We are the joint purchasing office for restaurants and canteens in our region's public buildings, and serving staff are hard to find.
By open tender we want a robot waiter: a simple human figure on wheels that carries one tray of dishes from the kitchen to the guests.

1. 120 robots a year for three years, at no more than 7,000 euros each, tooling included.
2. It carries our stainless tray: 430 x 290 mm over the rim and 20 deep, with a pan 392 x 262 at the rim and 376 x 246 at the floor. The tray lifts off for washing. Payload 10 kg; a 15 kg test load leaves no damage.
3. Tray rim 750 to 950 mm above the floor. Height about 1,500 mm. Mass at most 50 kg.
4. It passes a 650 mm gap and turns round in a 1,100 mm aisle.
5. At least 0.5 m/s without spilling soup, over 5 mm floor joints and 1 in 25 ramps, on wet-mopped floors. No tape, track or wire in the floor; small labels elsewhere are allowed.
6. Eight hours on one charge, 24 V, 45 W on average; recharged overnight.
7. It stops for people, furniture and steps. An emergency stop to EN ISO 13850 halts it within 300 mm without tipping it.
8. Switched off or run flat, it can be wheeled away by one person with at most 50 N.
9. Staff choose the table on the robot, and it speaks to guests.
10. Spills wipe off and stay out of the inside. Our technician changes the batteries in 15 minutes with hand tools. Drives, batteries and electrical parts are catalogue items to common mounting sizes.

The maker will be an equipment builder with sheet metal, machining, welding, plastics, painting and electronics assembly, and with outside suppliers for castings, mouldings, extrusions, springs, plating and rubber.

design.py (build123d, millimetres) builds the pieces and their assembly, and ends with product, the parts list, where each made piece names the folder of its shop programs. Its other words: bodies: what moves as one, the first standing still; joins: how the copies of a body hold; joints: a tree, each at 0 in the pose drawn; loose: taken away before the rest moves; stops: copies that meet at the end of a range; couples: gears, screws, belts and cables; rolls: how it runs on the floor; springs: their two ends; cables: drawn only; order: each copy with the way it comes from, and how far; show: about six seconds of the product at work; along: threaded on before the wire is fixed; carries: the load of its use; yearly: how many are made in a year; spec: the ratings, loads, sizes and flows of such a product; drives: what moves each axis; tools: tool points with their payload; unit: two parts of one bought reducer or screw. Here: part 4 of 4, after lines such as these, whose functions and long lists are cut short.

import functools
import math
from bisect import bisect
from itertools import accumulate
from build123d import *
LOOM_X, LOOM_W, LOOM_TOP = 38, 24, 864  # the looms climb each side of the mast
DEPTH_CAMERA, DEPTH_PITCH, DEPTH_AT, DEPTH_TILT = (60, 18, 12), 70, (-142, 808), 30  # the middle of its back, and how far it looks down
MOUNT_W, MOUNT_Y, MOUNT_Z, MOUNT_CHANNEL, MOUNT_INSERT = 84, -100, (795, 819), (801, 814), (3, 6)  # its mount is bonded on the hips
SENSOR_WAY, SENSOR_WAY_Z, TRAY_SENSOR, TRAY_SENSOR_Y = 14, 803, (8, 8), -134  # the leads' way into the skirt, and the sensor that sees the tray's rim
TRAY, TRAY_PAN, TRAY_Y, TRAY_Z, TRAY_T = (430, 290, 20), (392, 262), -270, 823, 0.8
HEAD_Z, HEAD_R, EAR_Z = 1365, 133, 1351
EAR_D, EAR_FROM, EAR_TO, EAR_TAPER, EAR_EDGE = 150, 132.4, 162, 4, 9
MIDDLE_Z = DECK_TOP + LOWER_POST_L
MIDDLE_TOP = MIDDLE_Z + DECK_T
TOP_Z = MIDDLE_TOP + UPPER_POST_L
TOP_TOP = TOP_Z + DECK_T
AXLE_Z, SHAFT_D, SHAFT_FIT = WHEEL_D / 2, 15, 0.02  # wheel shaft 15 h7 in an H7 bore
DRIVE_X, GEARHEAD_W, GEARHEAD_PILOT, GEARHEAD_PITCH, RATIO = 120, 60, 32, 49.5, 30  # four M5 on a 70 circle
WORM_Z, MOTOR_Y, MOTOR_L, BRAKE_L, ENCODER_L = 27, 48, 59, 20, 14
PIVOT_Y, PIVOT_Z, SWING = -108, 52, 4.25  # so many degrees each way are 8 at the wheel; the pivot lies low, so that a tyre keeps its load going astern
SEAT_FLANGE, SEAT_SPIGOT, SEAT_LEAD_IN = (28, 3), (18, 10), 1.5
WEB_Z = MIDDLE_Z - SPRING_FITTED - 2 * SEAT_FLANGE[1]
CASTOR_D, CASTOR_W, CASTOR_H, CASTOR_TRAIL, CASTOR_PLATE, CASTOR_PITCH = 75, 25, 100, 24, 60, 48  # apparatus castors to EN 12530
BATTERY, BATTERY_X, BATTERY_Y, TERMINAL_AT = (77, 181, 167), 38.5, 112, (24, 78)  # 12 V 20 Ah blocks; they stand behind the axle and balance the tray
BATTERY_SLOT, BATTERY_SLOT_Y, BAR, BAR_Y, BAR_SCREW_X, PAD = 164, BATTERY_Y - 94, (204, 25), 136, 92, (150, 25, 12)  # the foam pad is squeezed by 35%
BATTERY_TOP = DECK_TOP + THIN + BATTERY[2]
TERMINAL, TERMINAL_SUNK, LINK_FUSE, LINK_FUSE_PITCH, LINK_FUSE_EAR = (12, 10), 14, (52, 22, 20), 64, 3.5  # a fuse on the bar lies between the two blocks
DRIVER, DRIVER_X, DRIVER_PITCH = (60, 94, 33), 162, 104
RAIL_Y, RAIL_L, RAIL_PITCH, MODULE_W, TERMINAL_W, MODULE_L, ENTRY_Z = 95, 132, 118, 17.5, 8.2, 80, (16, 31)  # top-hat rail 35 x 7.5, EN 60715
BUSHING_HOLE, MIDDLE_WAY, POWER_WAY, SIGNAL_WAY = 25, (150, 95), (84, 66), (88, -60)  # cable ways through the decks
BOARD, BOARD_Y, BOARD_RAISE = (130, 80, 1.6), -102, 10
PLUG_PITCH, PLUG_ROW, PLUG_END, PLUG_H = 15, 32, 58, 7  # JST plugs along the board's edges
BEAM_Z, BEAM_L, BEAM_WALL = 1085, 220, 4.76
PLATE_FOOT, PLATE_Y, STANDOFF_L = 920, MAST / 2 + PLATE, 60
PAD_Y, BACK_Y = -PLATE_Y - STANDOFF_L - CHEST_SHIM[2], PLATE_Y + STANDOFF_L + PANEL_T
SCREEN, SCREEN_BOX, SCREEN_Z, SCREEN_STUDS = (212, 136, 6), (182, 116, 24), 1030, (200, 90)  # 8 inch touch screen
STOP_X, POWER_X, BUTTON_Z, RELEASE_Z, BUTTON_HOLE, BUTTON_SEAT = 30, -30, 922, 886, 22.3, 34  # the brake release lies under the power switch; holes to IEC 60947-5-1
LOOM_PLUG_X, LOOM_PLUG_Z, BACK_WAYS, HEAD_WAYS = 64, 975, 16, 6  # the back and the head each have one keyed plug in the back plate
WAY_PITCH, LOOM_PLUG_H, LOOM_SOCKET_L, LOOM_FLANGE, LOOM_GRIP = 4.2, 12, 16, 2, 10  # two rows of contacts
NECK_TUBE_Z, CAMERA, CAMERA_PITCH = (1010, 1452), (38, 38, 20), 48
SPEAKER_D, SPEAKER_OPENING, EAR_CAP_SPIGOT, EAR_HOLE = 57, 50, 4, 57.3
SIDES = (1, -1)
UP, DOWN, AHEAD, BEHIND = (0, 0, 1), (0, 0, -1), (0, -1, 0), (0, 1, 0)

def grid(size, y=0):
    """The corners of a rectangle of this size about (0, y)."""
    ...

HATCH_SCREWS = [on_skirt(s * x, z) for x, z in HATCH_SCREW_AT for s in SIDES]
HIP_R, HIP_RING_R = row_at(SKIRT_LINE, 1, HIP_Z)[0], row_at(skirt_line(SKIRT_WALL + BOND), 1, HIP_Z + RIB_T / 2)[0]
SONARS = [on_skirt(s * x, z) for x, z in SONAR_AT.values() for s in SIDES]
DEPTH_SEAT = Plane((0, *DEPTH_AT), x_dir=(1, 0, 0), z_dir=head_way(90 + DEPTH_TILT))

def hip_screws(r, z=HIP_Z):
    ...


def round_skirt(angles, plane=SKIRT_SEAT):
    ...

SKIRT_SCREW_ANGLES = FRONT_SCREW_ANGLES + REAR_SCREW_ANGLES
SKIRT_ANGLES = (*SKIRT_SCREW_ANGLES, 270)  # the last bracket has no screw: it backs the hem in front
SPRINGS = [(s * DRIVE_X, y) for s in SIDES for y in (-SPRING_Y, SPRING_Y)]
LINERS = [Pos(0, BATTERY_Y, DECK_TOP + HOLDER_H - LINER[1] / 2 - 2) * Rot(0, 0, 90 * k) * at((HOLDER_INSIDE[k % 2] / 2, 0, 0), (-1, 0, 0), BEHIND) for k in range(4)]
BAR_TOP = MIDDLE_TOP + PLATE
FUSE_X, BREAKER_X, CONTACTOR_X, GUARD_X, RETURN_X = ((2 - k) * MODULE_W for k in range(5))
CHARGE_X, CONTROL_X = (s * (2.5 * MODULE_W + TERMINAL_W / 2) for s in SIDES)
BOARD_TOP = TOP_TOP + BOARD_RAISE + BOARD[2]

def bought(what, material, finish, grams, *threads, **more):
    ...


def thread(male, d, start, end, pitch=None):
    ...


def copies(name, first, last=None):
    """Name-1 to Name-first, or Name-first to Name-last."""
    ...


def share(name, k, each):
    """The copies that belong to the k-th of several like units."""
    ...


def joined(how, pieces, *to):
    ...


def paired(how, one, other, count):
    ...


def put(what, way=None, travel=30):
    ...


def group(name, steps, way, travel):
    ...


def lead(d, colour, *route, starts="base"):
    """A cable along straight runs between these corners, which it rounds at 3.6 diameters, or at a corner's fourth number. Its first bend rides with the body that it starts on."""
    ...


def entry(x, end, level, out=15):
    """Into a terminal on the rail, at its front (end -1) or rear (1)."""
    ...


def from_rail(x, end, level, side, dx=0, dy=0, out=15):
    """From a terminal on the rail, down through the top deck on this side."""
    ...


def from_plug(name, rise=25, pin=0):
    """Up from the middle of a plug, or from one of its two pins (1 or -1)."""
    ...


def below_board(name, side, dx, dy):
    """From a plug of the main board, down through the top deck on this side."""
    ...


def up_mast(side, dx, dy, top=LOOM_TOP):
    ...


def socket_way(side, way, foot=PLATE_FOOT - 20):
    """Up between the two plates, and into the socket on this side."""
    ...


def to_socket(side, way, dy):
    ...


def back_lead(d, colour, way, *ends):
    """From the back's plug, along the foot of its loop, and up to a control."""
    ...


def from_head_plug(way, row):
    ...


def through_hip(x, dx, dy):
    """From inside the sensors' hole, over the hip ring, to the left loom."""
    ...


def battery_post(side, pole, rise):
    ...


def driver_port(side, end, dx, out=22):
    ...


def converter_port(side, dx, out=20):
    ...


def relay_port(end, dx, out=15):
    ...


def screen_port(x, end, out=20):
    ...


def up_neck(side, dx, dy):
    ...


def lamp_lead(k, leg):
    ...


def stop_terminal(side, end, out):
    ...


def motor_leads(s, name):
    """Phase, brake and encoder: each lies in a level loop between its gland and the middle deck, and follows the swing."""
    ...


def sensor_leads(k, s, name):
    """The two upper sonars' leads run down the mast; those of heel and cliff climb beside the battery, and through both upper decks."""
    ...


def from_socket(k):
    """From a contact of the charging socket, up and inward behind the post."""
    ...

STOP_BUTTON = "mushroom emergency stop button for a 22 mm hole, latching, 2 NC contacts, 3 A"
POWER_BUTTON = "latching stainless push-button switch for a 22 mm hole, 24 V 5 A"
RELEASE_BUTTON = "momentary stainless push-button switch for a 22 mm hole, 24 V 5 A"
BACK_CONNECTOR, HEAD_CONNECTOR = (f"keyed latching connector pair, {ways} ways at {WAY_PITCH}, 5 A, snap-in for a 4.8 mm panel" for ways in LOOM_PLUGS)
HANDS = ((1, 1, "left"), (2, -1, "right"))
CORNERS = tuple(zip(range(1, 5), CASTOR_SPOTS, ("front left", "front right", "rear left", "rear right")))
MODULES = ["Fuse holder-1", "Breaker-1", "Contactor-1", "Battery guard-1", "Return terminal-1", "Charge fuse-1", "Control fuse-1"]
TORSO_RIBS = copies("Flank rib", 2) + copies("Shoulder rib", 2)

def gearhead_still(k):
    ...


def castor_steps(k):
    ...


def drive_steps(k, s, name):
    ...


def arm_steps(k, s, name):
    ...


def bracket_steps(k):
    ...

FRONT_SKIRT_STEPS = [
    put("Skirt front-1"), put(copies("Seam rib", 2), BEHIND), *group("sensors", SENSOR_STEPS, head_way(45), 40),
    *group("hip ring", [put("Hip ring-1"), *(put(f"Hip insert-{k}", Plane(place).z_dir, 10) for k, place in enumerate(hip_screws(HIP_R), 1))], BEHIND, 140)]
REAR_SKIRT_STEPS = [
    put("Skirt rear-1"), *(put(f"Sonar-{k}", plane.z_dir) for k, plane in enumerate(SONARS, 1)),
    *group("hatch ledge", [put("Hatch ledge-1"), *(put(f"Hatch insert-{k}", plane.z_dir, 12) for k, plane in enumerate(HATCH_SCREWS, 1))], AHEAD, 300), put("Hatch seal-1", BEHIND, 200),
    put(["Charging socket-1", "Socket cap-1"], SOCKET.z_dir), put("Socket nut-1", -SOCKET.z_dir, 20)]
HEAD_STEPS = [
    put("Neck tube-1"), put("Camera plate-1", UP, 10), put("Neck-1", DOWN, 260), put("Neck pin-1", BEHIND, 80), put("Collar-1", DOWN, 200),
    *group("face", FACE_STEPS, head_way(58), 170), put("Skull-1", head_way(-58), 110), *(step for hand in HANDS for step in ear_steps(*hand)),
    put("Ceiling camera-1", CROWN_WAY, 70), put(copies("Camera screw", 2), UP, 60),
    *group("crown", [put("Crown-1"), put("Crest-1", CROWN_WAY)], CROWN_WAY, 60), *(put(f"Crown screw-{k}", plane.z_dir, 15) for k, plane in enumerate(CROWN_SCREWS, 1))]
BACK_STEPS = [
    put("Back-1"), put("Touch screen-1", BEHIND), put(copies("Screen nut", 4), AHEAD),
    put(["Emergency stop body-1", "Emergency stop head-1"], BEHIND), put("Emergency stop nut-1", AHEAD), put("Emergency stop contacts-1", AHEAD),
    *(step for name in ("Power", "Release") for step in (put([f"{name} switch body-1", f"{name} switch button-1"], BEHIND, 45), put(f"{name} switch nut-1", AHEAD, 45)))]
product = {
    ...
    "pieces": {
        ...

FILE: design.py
        "Depth camera": bought("time-of-flight depth camera, 100 x 75 degrees, 0.1 to 3 m, USB 5 V 2 W", "aluminium", "black paint", 25),
        "Tray sensor": bought("potted reflective infrared sensor for an 8 mm hole, 5 to 40 mm, 5 V 20 mA", "abs", "black plastic", 1),
        "Sonar": bought("ultrasonic distance sensor, snap-in for an 18 mm hole, 0.2 to 2.5 m, 5 V 30 mA", "abs", "white plastic", 6),
        "Cliff sensor": bought("infrared floor sensor, snap-in for an 18 mm hole, switches at 50 mm, 5 V 20 mA", "abs", "black plastic", 6),
        "Back socket": bought(BACK_CONNECTOR, "pa6", "white plastic", 7),
        "Back plug": bought(BACK_CONNECTOR, "pa6", "white plastic", 6),
        "Head socket": bought(HEAD_CONNECTOR, "pa6", "white plastic", 3.5),
        "Head plug": bought(HEAD_CONNECTOR, "pa6", "white plastic", 3),
        "Touch screen": bought("8 inch panel computer with touch screen, Wi-Fi and amplifier, 5 V 8 W", "glass and aluminium", "black plastic", 620,
                               *(thread(True, 3, (x, y, 0), (x, y, -9)) for x, y in grid(SCREEN_STUDS))),
        "Ceiling camera": bought("infrared ceiling-marker camera, USB 5 V 1.5 W", "aluminium", "black paint", 70),
        "Speaker": bought("loudspeaker 57 mm, 8 ohm, 2 W", "zinc steel", "black", 50),
        "Emergency stop body": bought(STOP_BUTTON, "pa6", "yellow plastic", 14, thread(True, 22, (0, 0, -0.5), (0, 0, -13), 1.5)),
        "Emergency stop head": bought(STOP_BUTTON, "pa6", "red plastic", 14),
        "Emergency stop nut": bought(STOP_BUTTON, "pa6", "grey plastic", 4, thread(False, 22, (0, 0, 0), (0, 0, -6), 1.5)),
        "Emergency stop contacts": bought(STOP_BUTTON, "pa6", "grey plastic", 28),
        "Power switch body": bought(POWER_BUTTON, "stainless steel 304", "stainless steel", 29, thread(True, 22, (0, 0, 0), (0, 0, -16), 1)),
        "Power switch button": bought(POWER_BUTTON, "stainless steel 304", "stainless steel", 4.8),
        "Power switch nut": bought(POWER_BUTTON, "nickel brass", "nickel", 5, thread(False, 22, (0, 0, 0), (0, 0, 3), 1)),
        "Release switch body": bought(RELEASE_BUTTON, "stainless steel 304", "stainless steel", 29, thread(True, 22, (0, 0, 0), (0, 0, -16), 1)),
        "Release switch button": bought(RELEASE_BUTTON, "stainless steel 304", "stainless steel", 4.8),
        "Release switch nut": bought(RELEASE_BUTTON, "nickel brass", "nickel", 5, thread(False, 22, (0, 0, 0), (0, 0, 3), 1)),
        "Standoff": bought("brass standoff M6 x 60, male-female", "brass", "brass", 44,
                           thread(True, 6, (0, 0, 0), (0, 0, -10)), thread(False, 6, (0, 0, STANDOFF_L), (0, 0, STANDOFF_L - 12))),
        "Board standoff": bought("brass standoff M3 x 10, male-female", "brass", "brass", 2.2,
                                 thread(True, 3, (0, 0, 0), (0, 0, -6)), thread(False, 3, (0, 0, BOARD_RAISE), (0, 0, BOARD_RAISE - 6))),
        "Tray": bought("stainless catering tray 430 x 290 x 20", "stainless steel 304", "stainless steel", 880),
    },
    # Each pivot pin is free in its arm as well as in its bushes, and is counted with the arm
    "bodies": {
        "base": ["Bottom deck-1"],
        **{f"{name} arm": [f"{piece}-{k}" for piece in ("Swing web", "Pivot pin", "Pin washer", "Pin clip", "Motor stator", "Motor brake", "Encoder")] + gearhead_still(k)
           + share("Swing cheek", k, 2) + share("Spring seat", k, 2) + share("Seat screw", k, 2) + share("Gearhead screw", k, 8) + share("Motor screw", k, 4) for k, s, name in HANDS},
        **{f"{name} wheel": [f"{piece}-{k}" for piece in ("Worm wheel", "Key", "Wheel hub", "Tyre", "End washer", "Hub screw")] + share("Bearing inner ring", k, 2) for k, s, name in HANDS},
        **{f"{name} rotor": [f"Motor rotor-{k}", f"Worm-{k}"] for k, s, name in HANDS},
        **{f"{name} fork": [f"Castor fork-{k}"] for k, _, name in CORNERS},
        **{f"{name} castor": [f"Castor wheel-{k}"] for k, _, name in CORNERS},
        "tray": ["Tray-1"], "stop": ["Emergency stop head-1"], "power": ["Power switch button-1"], "release": ["Release switch button-1"],
    },
    # The chassis's screws have a nylon-insert nut or medium threadlocker, which is kept off the ABS. The frame bolts take 3 N m, and their plates bear on the tubes' side walls
    "joins": [
        *paired("glue", "Tyre", "Wheel hub", 2), *joined("press", copies("Bush", 2), "Pivot block-1"), *joined("press", copies("Bush", 3, 4), "Pivot block-2"),
        *joined("glue", "Battery pad-1", "Battery bar-1"), *joined("glue", copies("Holder liner", 4), "Battery holder-1"), *joined("snap", MODULES, "Rail-1"),
        *joined("snap", copies("Cable bushing", 4), "Middle deck-1"), *joined("snap", copies("Cable bushing", 5, 8), "Top deck-1"),
        *joined("snap", ["Back socket-1", "Head socket-1"], "Back plate-1"), *joined("snap", copies("Sonar", len(SONARS)), "Skirt rear-1"), *joined("snap", copies("Cliff sensor", 2), "Bottom deck-1"),
        *paired("press", "Skirt nut", "Skirt bracket", len(SKIRT_SCREW_ANGLES)),
        *(join for k in (1, 2) for join in joined("press", [f"Block dowel-{k}", f"Diamond pin-{k}"], f"Pivot block-{k}") + joined("press", share("Terminal boot", k, 2), f"Battery-{k}")),
        *joined("weld", copies("Swing cheek", 2), "Swing web-1"), *joined("weld", copies("Swing cheek", 3, 4), "Swing web-2"),
        *joined("weld", "Mast-1", "Mast foot-1"), *joined("weld", "Camera plate-1", "Neck tube-1"),
        *joined("glue", [*copies("Seam rib", 2), "Hip ring-1", "Sensor mount-1"], "Skirt front-1"), *joined("press", copies("Hip insert", 2), "Hip ring-1"),
        *joined("press", copies("Mount insert", 2), "Sensor mount-1"), *joined("glue", "Tray sensor-1", "Sensor mount-1"),
        *joined("glue", ["Skirt rear-1", "Hatch seal-1"], "Hatch ledge-1"), *joined("press", copies("Hatch insert", len(HATCH_SCREWS)), "Hatch ledge-1"),
        *joined("glue", ["Upper pad-1", "Lower pad-1", *TORSO_RIBS], "Chest-1"), *joined("press", copies("Pad insert", 2), "Upper pad-1"), *joined("press", copies("Pad insert", 3, 4), "Lower pad-1"),
        *(join for k, s, name in HANDS for side in [name.title()] for join in [
            *joined("glue", f"{side} arm outer-1", f"{side} arm inner-1"),
            *joined("glue", [f"{rib} rib-{k}" for rib in ("Upper", "Fore", "Rest", "Cuff")], f"{side} core-1", f"{side} arm outer-1", f"{side} arm inner-1"),
            *joined("glue", f"{side} rest-1", f"Rest rib-{k}", f"Cuff rib-{k}", f"{side} arm outer-1", f"{side} arm inner-1"), *joined("press", share("Hand insert", k, 2), f"{side} hand-1")]),
        *joined("glue", ["Neck tube-1", "Neck pin-1", "Collar-1"], "Neck-1"),
        *joined("glue", "Face-1", "Skull-1"), *joined("glue", ["Neck-1", "Crown ledge-1", *copies("Ear pod", 2)], "Face-1", "Skull-1"),
        *joined("glue", [*copies("Eye", 2), "Mouth-1"], "Face-1"), *paired("glue", "Eye lamp", "Eye", 2),
        *paired("glue", "Ear cap", "Ear pod", 2), *paired("glue", "Speaker", "Ear cap", 2), *joined("glue", "Crest-1", "Crown-1"),
    ],
    "joints": [
        *(joint for k, s, name in HANDS for joint in [
            {"name": f"{name} suspension", "type": "hinge", "on": "base", "moves": f"{name} arm", "at": [s * DRIVE_X, PIVOT_Y, PIVOT_Z], "axis": [1, 0, 0], "range": [-SWING, SWING]},
            {"name": f"{name} wheel", "type": "hinge", "on": f"{name} arm", "moves": f"{name} wheel", "at": [s * DRIVE_X, 0, AXLE_Z], "axis": [1, 0, 0]},
            {"name": f"{name} rotor", "type": "hinge", "on": f"{name} arm", "moves": f"{name} rotor", "at": [s * DRIVE_X, -MOTOR_Y, AXLE_Z + WORM_Z], "axis": [0, -1, 0]}]),
        *(joint for k, (x, y), name in CORNERS for joint in [
            {"name": f"{name} swivel", "type": "hinge", "on": "base", "moves": f"{name} fork", "at": [x, y, CASTOR_H], "axis": [0, 0, 1]},
            {"name": f"{name} castor", "type": "hinge", "on": f"{name} fork", "moves": f"{name} castor", "at": [x, y + CASTOR_TRAIL, CASTOR_D / 2], "axis": [1, 0, 0]}]),
        {"name": "tray", "type": "slide", "on": "base", "moves": "tray", "at": [0, TRAY_Y, TRAY_Z], "axis": [0, 0, 1], "range": [0, 60], "loose": True},
        {"name": "stop", "type": "slide", "on": "base", "moves": "stop", "at": [STOP_X, BACK_Y + 39, BUTTON_Z], "axis": [0, -1, 0], "range": [0, 5]},
        {"name": "power", "type": "slide", "on": "base", "moves": "power", "at": [POWER_X, BACK_Y + 2.2, BUTTON_Z], "axis": [0, -1, 0], "range": [0, 3]},
        {"name": "release", "type": "slide", "on": "base", "moves": "release", "at": [POWER_X, BACK_Y + 2.2, RELEASE_Z], "axis": [0, -1, 0], "range": [0, 3]},
    ],
    "stops": [stop for k, s, name in HANDS for stop in [
        {"joint": f"{name} suspension", "at": SWING, "between": [f"Swing web-{k}", f"Buffer rubber-{k}"]},
        {"joint": f"{name} suspension", "at": -SWING, "between": [f"Swing cheek-{k + 1}", f"Droop bolt-{k}"]}]],
    "springs": [{"copy": f"Spring-{n}", "from": ["left arm" if x > 0 else "right arm", [x, y, WEB_Z + SEAT_FLANGE[1]]], "to": ["base", [x, y, MIDDLE_Z - SEAT_FLANGE[1]]]}
                for n, (x, y) in enumerate(SPRINGS, 1)],
    "couples": [{"follows": f"{name} rotor", "drive": f"{name} wheel", "ratio": RATIO, "between": [f"Worm-{k}", f"Worm wheel-{k}"], "unit": True} for k, s, name in HANDS],
    # 0.19 N m x 30 x 70% through the worm gives 4 N m, and twice that for a moment; 3000 rpm gives 600 degrees a second, or 0.79 m/s
    # The two wheels push with 107 N, and 64 kg need 72 N to gain 0.3 m/s2 up 3 degrees. The swing arms load the tyres as they drive: together they grip with 235 N ahead, and 130 N braking or astern
    # A 6 mm sill takes 71 N empty, and 114 N of the 213 N peak with 10 kg. Astern the grip is enough for 5 mm; the robot backs 0.3 m at most, at 0.15 m/s
    # Without current the brakes close, and give 28 N a tyre through the worms: the robot stops from 0.6 m/s in 0.2 m, and 56 N hold it against 33 N on 3 degrees
    "drives": [{"joint": f"{name} wheel", "by": [f"Motor stator-{k}", f"Motor rotor-{k}"], "rated": 4, "peak": 8, "speed": 600, "brake": True} for k, s, name in HANDS],
    "rolls": {"along": [0, -1, 0], "wheels": [*([f"{name} wheel", f"Tyre-{k}"] for k, s, name in HANDS), *([f"{name} castor", f"Castor wheel-{k}"] for k, _, name in CORNERS)]},
    "tools": [{"on": "Tray-1", "at": [0, TRAY_Y, TRAY_Z + TRAY_T], "payload_kg": 10}],
    "carries": [{"on": ["Tray-1"], "newtons": 150}],
    "spec": {"grams": 50000, "size": [None, None, 1500], "volts": 24, "watts": 45, "run_hours": 8},
    # The mean of 45 W is 22 for screen, cameras, board and idle drivers, and 23 for cruising at 0.6 m/s with the brakes held open; eight hours take three quarters of the 480 Wh
    # Rails
    #   24 V, 20 A   two batteries in series with the 30 A fuse between them, through the 20 A fuse and the 16 A breaker; the return is tied to the chassis by 2.5 mm2
    #   29 V, 4 A    the outside charger, through the socket and the 5 A fuse, to a point between the 20 A fuse and the breaker
    #   24 V, 16 A   through the contactor to the two drivers, 10 A peak each, on 2.5 mm2 wire; each driver feeds its motor's brake with 0.1 A
    #   24 V, 2 A    through the 4 A fuse, the battery guard and then the power switch to the two converters. The guard stays closed while the robot is off; the breaker is opened for storage
    #   24 V, 0.25 A from the 4 A fuse, ahead of guard, power switch and contactor, to the release relay, its button and the two brakes
    #   12 V, 2 A    logic converter to the main board, the contactor's coil and the two eye lamps in series; the board makes its own 5 V, 0.5 A, of which the nine sensors take 0.24
    #   5 V, 3 A     screen converter to the touch screen, which feeds the two cameras (USB) and the two speakers
    # Inputs and outputs
    #   each motor and its encoder: its driver, by a lead each; its brake: its driver, through the release relay's rest contact; both drivers: the board's RS-485
    #   a driver that loses its speed against an obstacle trips, and its brake closes
    #   battery voltage: a divider on the board; at 23 V the robot goes home, at 22 V the board drops the contactor, and at 21.5 V the guard cuts all the rest
    #   contactor coil: the board's transistor, in series with the emergency stop's two closed contacts, so that the stop cuts both drives, closes both brakes and leaves the logic alive
    #   brake release: while its button is held, the relay feeds both brakes from the battery, so that 26 N wheel a stopped, switched-off or flat robot away. Let go, the brakes close
    #   depth camera and ceiling camera: the touch screen's computer, which halts the robot 0.4 m short of an obstacle or a step down
    #   six sonars, two cliff sensors, tray sensor, eye lamps, charger interlock, screen (serial): a keyed plug each on the main board
    #   the board's plugs: supply VH 2, stop XA 2, charger XH 2, sensors XH 3, coil XH 4, battery XH 5, programmer XH 6, eyes PH 2, drivers PH 3, screen PH 4
    #   the board turns the robot only while the flank sonars are clear, and backs it only while rear and heel sonars are clear and both cliff sensors see the floor
    # The looms are tied to the mast and the posts. The sensors' leads unplug at the sensors, and the cameras' at the screen; those plugs and the ties aren't drawn
    "cables": [
        *(lead(3, "red", *battery_post(s, -s, z - BATTERY_TOP), (s * (BATTERY_X - TERMINAL_AT[0]), BAR_Y + LINK_FUSE[1] / 2 - 5, z)) for s in SIDES for z in [BAR_TOP + LINK_FUSE[2] / 2]),
        lead(3, "red", *battery_post(1, 1, 35), *from_rail(FUSE_X, 1, 0, 1, -3, 4)[::-1]),
        lead(3, "black", *battery_post(-1, -1, 35), *from_rail(RETURN_X, 1, 0, -1, 3, 4)[::-1]),
        lead(3, "red", *entry(FUSE_X, -1, 0)[::-1], *entry(BREAKER_X, -1, 1)),
        lead(3, "red", *entry(BREAKER_X, 1, 1)[::-1], *entry(CONTACTOR_X, 1, 0)),
        *(lead(3, colour, *from_rail(x, -1, level, s, s * dx, dy, out), (s * 120, 72 + dy, MIDDLE_TOP + 52), (s * (DRIVER_X + port), 72 + dy, MIDDLE_TOP + 52), *driver_port(s, 1, port, 25 + dy))
          for k, s, name in HANDS for colour, x, level, dx, dy, out, port in (("red", CONTACTOR_X, k - 1, 4, -3, 21, 12), ("black", RETURN_X, 2 - k, 4, 3, 27, 20))),
        *(cable for k, s, name in HANDS for cable in motor_leads(s, name)),
        *(lead(2.5, colour, *from_socket(k), *from_rail(x, 1, 1, s, -3 * s, -4)[::-1]) for k, s, colour, x in ((0, 1, "red", CHARGE_X), (1, -1, "black", RETURN_X))),
        lead(2.5, "red", *entry(CHARGE_X, -1, 0)[::-1], *entry(FUSE_X, -1, 1)),
        lead(2, "yellow", *from_socket(2), *below_board("charger", -1, 6, 3)[::-1]),
        lead(3, "green", *entry(RETURN_X, -1, 1, 10)[::-1], (-RAIL_PITCH / 2, *entry(RETURN_X, -1, 1, 10)[0][1:]), (-RAIL_PITCH / 2, RAIL_Y, TOP_TOP + ENTRY_Z[1]), (-RAIL_PITCH / 2, RAIL_Y, TOP_TOP + 3.2)),
        # the control circuit: fuse, guard, power switch, converters
        lead(2.5, "red", *entry(BREAKER_X, 1, 0, 10)[::-1], *entry(CONTROL_X, 1, 1, 10)),
        lead(2, "red", *entry(CONTROL_X, -1, 0, 9)[::-1], *entry(GUARD_X, -1, 0, 9)),
        lead(2, "red", *entry(GUARD_X, -1, 1)[::-1], *to_socket(-1, 3, 10)),
        *(back_lead(2, "red", way, (x, 36, BUTTON_Z), (x, BACK_Y - 37, BUTTON_Z)) for way, x in ((2, POWER_X), (3, POWER_X - 5.5))),
        lead(2, "black", *entry(GUARD_X, 1, 1, 6)[::-1], *entry(RETURN_X, 1, 1, 6)),
        lead(2, "red", *to_socket(-1, 2, 6)[::-1], *((6 - POWER_WAY[0], POWER_WAY[1] - 1, z) for z in (TOP_TOP + 70, TOP_Z - 25)), (-66, -60, MIDDLE_TOP + 25), *converter_port(-1, -8)),
        lead(2, "black", *from_rail(RETURN_X, -1, 0, -1, 0, -1), (-72, -60, MIDDLE_TOP + 25), *converter_port(-1, -15)),
        lead(4, "grey", *converter_port(-1, 15)[::-1], *converter_port(1, -15)),
        lead(2, "red", *below_board("battery", -1, -4, -3), *converter_port(-1, 9)),
        lead(4, "grey", *below_board("supply", 1, -4, -3), *converter_port(1, 15)),
        *(lead(3.5, "grey", *below_board(f"{name} driver", s, -2 * s, 4), (s * 150, -72, MIDDLE_TOP + 50), *driver_port(s, -1, 15, 25)) for k, s, name in HANDS),
        # the brake release: its own feed, its return, its button, and each driver's brake output
        lead(2, "red", *from_rail(CONTROL_X, -1, 1, -1, 0, -7, 14), *relay_port(1, -8)),
        lead(2, "black", *from_rail(RETURN_X, -1, 0, -1, -1, 7, 12), *relay_port(1, 0, 20)),
        lead(3, "blue", *socket_way(-1, -4)[::-1], *up_mast(-1, -9, 4)[::-1],
             *((-SIGNAL_WAY[0] - 2, SIGNAL_WAY[1] + 7, z) for z in (TOP_TOP + 40, TOP_Z - 25)), (-50, *relay_port(1, -16)[0][1:]), *relay_port(1, -16)),
        *(back_lead(1.5, "blue", way, *((x, y, RELEASE_Z) for y in (30, BACK_Y - 37))) for way, x in ((-4, POWER_X), (-3.5, POWER_X + 5.5))),
        *(lead(3, "black", *driver_port(s, -1, -25, 23)[::-1], *relay_port(-1, s * 16)) for s in SIDES),
        # the stop circuit
        lead(3, "grey", *from_plug("coil", 55), (-32, 30, BOARD_TOP + PLUG_H + 55), (CONTACTOR_X, RAIL_Y - 32, BOARD_TOP + PLUG_H + 55), (CONTACTOR_X, RAIL_Y - 32, TOP_TOP + 45.9)),
        *(cable for s, way in ((1, -3), (-1, -2)) for cable in (lead(1.5, "yellow", *from_plug("stop", pin=-s), *to_socket(-1, way, -8)), back_lead(1.5, "yellow", way, stop_terminal(s, -1, 42)[1]))),
        lead(1.5, "yellow", *stop_terminal(1, 1, 30)[::-1], *stop_terminal(-1, 1, 30)),
        # the screen's supply, its serial line and its speakers
        lead(4, "grey", *converter_port(-1, 3)[::-1], (-SIGNAL_WAY[0] + 4, SIGNAL_WAY[1] - 3, TOP_Z - 25), (-SIGNAL_WAY[0] + 4, SIGNAL_WAY[1] - 3, TOP_TOP + 40), *to_socket(-1, -1, 0)),
        lead(3.5, "grey", *from_plug("screen"), *to_socket(-1, 0, -6)),
        *(back_lead(d, "grey", way, screen_port(x, -1)[1]) for d, way, x in ((4, -1, 2), (3.5, 0, -5), (3, 1, -12))),
        lead(3, "grey", *socket_way(-1, 1, PLATE_FOOT - 12)[::-1], *((s * LOOM_PLUG_X + WAY_PITCH, -32, PLATE_FOOT - 12) for s in (-1, 1)), *socket_way(1, 1, PLATE_FOOT - 12)),
        # sensors
        *(cable for hand in HANDS for cable in sensor_leads(*hand)),
        lead(2, "grey", *((0, TRAY_SENSOR_Y, MOUNT_Z[1] - TRAY_SENSOR[1] - z) for z in (0, 5.5)), *through_hip(-2.5, -8, -8), up_mast(1, -8, -8)[0], *from_plug("tray")[::-1]),
        lead(3.5, "black", (DEPTH_SEAT.location * Pos(3.5, -2.5)).position, (3.5, TRAY_SENSOR_Y - 1, DEPTH_AT[1] - 2), *through_hip(3.5, 8, 8),
             (LOOM_X + 8, 8, LOOM_TOP + 30), (LOOM_X + 8, 35, LOOM_TOP + 30), (LOOM_X + 8, 35, LOOM_TOP - 14), *screen_port(9, -1, SCREEN_Z - SCREEN_BOX[1] / 2 - LOOM_TOP + 14)),
        lead(3.5, "black", *screen_port(-40, 1)[::-1], (-40, 48, BEAM_Z + 23), (-40, 48, SCREEN_Z), (-10, 48, SCREEN_Z), (-10, 48, BEAM_Z + 23), *up_neck(-1, 3, 3),
             (0, 40, NECK_TUBE_Z[1] - 30), (0, 40, NECK_TUBE_Z[1] + 8), (0, CAMERA[1] / 2, NECK_TUBE_Z[1] + 8)),
        # the head's lamps and speakers
        *(cable for k, s, colour in ((0, 1, "red"), (1, -1, "black")) for cable in (
            lead(1.5, colour, *from_plug("eyes", pin=s), *to_socket(1, -k, -2)), lead(1.5, colour, *from_head_plug(0, s), (28, -10, HEAD_Z - 40 + 3 * s), (40 * s, -45, HEAD_Z), *lamp_lead(k, s)))),
        lead(1.5, "blue", *lamp_lead(1, 1)[::-1], *lamp_lead(0, -1)),
        *(lead(1.5, colour, *from_head_plug(s, u), (s * 90, 18, EAR_Z + 4 * u), (s * (EAR_TO - EAR_CAP_SPIGOT - 9.5), 18, EAR_Z + 4 * u)) for s in SIDES for u, colour in ((1, "red"), (-1, "black"))),
    ],
    "order": [
        put("Bottom deck-1"),
        put(copies("Cliff sensor", 2), DOWN, 22), put(copies("Bridge post", 3), UP), *group("front castors", [put("Castor bridge-1"), *castor_steps(1), *castor_steps(2)], UP, 120),
        put(copies("Bridge screw", 3), UP, 90),
        *(step for hand in HANDS for step in drive_steps(*hand)),
        *(step for k, _ in enumerate(SKIRT_SCREW_ANGLES, 1) for step in bracket_steps(k)), put(f"Skirt bracket-{len(SKIRT_ANGLES)}", UP), put(copies("Deck screw", len(SKIRT_ANGLES)), UP, 50),
        put("Battery holder-1", UP), *(put(f"Holder liner-{k}", Plane(place).z_dir, 10) for k, place in enumerate(LINERS, 1)), put(copies("Holder screw", 4), UP, 40),
        put(copies("Bridge post", 4, 7), UP),
        *group("rear castors", [put("Rear bridge-1"), put(copies("Rear post", 2), UP), put(copies("Post screw", 3, 4), DOWN), put(copies("Ballast plate", 2), UP), *castor_steps(3), *castor_steps(4)], UP, 160),
        put(copies("Bridge screw", 4, 7), UP, 90),
        put(copies("Lower post", 2), UP), put(copies("Post screw", 2), DOWN, 22), put(copies("Spring", 4), UP),
        *group("middle deck", [
            put("Middle deck-1"), put(copies("Cable bushing", 4), UP, 15), put(copies("Spring seat", 5, 8) + copies("Buffer post", 2), DOWN),
            put(copies("Upper seat screw", 4) + copies("Seat screw", 5, 6), UP),
            *(put([f"Buffer stud-{k}", f"Buffer rubber-{k}"], DOWN) for k in (1, 2)), put(copies("Upper post", 4), UP), put(copies("Post screw", 9, 12), DOWN)], UP, 70),
        put(copies("Post screw", 5, 8), UP),
        put([*copies("Driver", 2), "Logic converter-1", "Screen converter-1", "Release relay-1"], UP, 100), put(copies("Module screw", 10), UP, 40),
        *(put(battery, UP, 280) for battery in copies("Battery", 2)), put(copies("Terminal boot", 4), UP),
        *group("battery bar", [put("Battery bar-1"), put("Battery pad-1", DOWN), put("Link fuse-1", UP), put(copies("Bracket screw", 2), UP)], UP, 100), put(copies("Bar screw", 2), UP),
        *group("top deck", [
            put("Top deck-1"), put(copies("Cable bushing", 5, 8), UP, 15), *group("mast", [put("Mast foot-1"), put("Mast-1", UP)], UP, 20), put(copies("Foot screw", 4), DOWN),
            put("Rail-1", UP), put(copies("Bracket screw", 3, 4), UP), *(put(module, UP, 80) for module in MODULES),
            put(copies("Board standoff", 6), UP), put("Main board-1", UP), put(copies("Board screw", 6), UP)], UP, 50),
        put(copies("Post screw", 13, 16), UP),
        put("Shoulder beam-1", UP), put("Chest plate-1", AHEAD),
        *group("back plate", [put("Back plate-1"), put(copies("Standoff", 5, 8), BEHIND), put(copies("Standoff nut", 4), AHEAD), put(["Back socket-1", "Head socket-1"], BEHIND)], BEHIND, 30),
        put("Frame bolt-7", AHEAD, 65), put("Frame nut-7", BEHIND),
        *group("head", HEAD_STEPS, UP, 110), put(["Frame bolt-1", "Frame bolt-6"], AHEAD, 65), put(["Frame nut-1", "Frame nut-6"], BEHIND),
        *(step for hand in HANDS for step in arm_steps(*hand)), put(copies("Frame bolt", 2, 5), AHEAD, 65), put(copies("Frame nut", 2, 5), BEHIND),
        *group("chest", [put("Chest-1"), put(["Upper pad-1", "Lower pad-1"], BEHIND, 120), put(TORSO_RIBS, BEHIND), put(copies("Pad insert", 4), BEHIND, 90),
                         put(copies("Chest shim", 4), BEHIND, 90), put(copies("Standoff", 4), BEHIND, 100)], AHEAD, 450),
        put(copies("Torso screw", 4), BEHIND, 60), put(["Back plug-1", "Head plug-1"], BEHIND),
        *group("back", BACK_STEPS, BEHIND, 100), put(copies("Panel sleeve", 4), BEHIND), put(copies("Torso screw", 5, 8), BEHIND),
        *group("front skirt", FRONT_SKIRT_STEPS, AHEAD, 600), *group("rear skirt", REAR_SKIRT_STEPS, BEHIND, 300),
        *(put(f"Skirt screw-{k}", Plane(place).z_dir, 15) for k, place in enumerate(round_skirt(SKIRT_SCREW_ANGLES), 1)),
        *(put(f"Hip screw-{k}", Plane(place).z_dir, 15) for k, place in enumerate(hip_screws(HIP_R), 1)),
        put("Hatch-1", BEHIND, 100), *(put(f"Hatch {part}-{k}", plane.z_dir, 20) for k, plane in enumerate(HATCH_SCREWS, 1) for part in ("sleeve", "screw")),
        put("Tray-1", UP, 60),
    ],
    "show": [{"light": True, "seconds": 0.2}, {"move": {"roll": 450}, "seconds": 0.9},
             {"move": {"roll": 550, "left suspension": 3.2, "right suspension": 3.2}, "seconds": 0.25}, {"move": {"roll": 650, "left suspension": 0, "right suspension": 0}, "seconds": 0.25},
             {"move": {"roll": 900}, "seconds": 0.7}, {"move": {"tray": 60}, "seconds": 0.8}, {"move": {"tray": 0}, "seconds": 0.6},
             {"move": {"roll": 820, **{f"{name} swivel": 180 for k, _, name in CORNERS}}, "seconds": 0.6}, {"move": {"roll": 600}, "seconds": 1.5}],
}
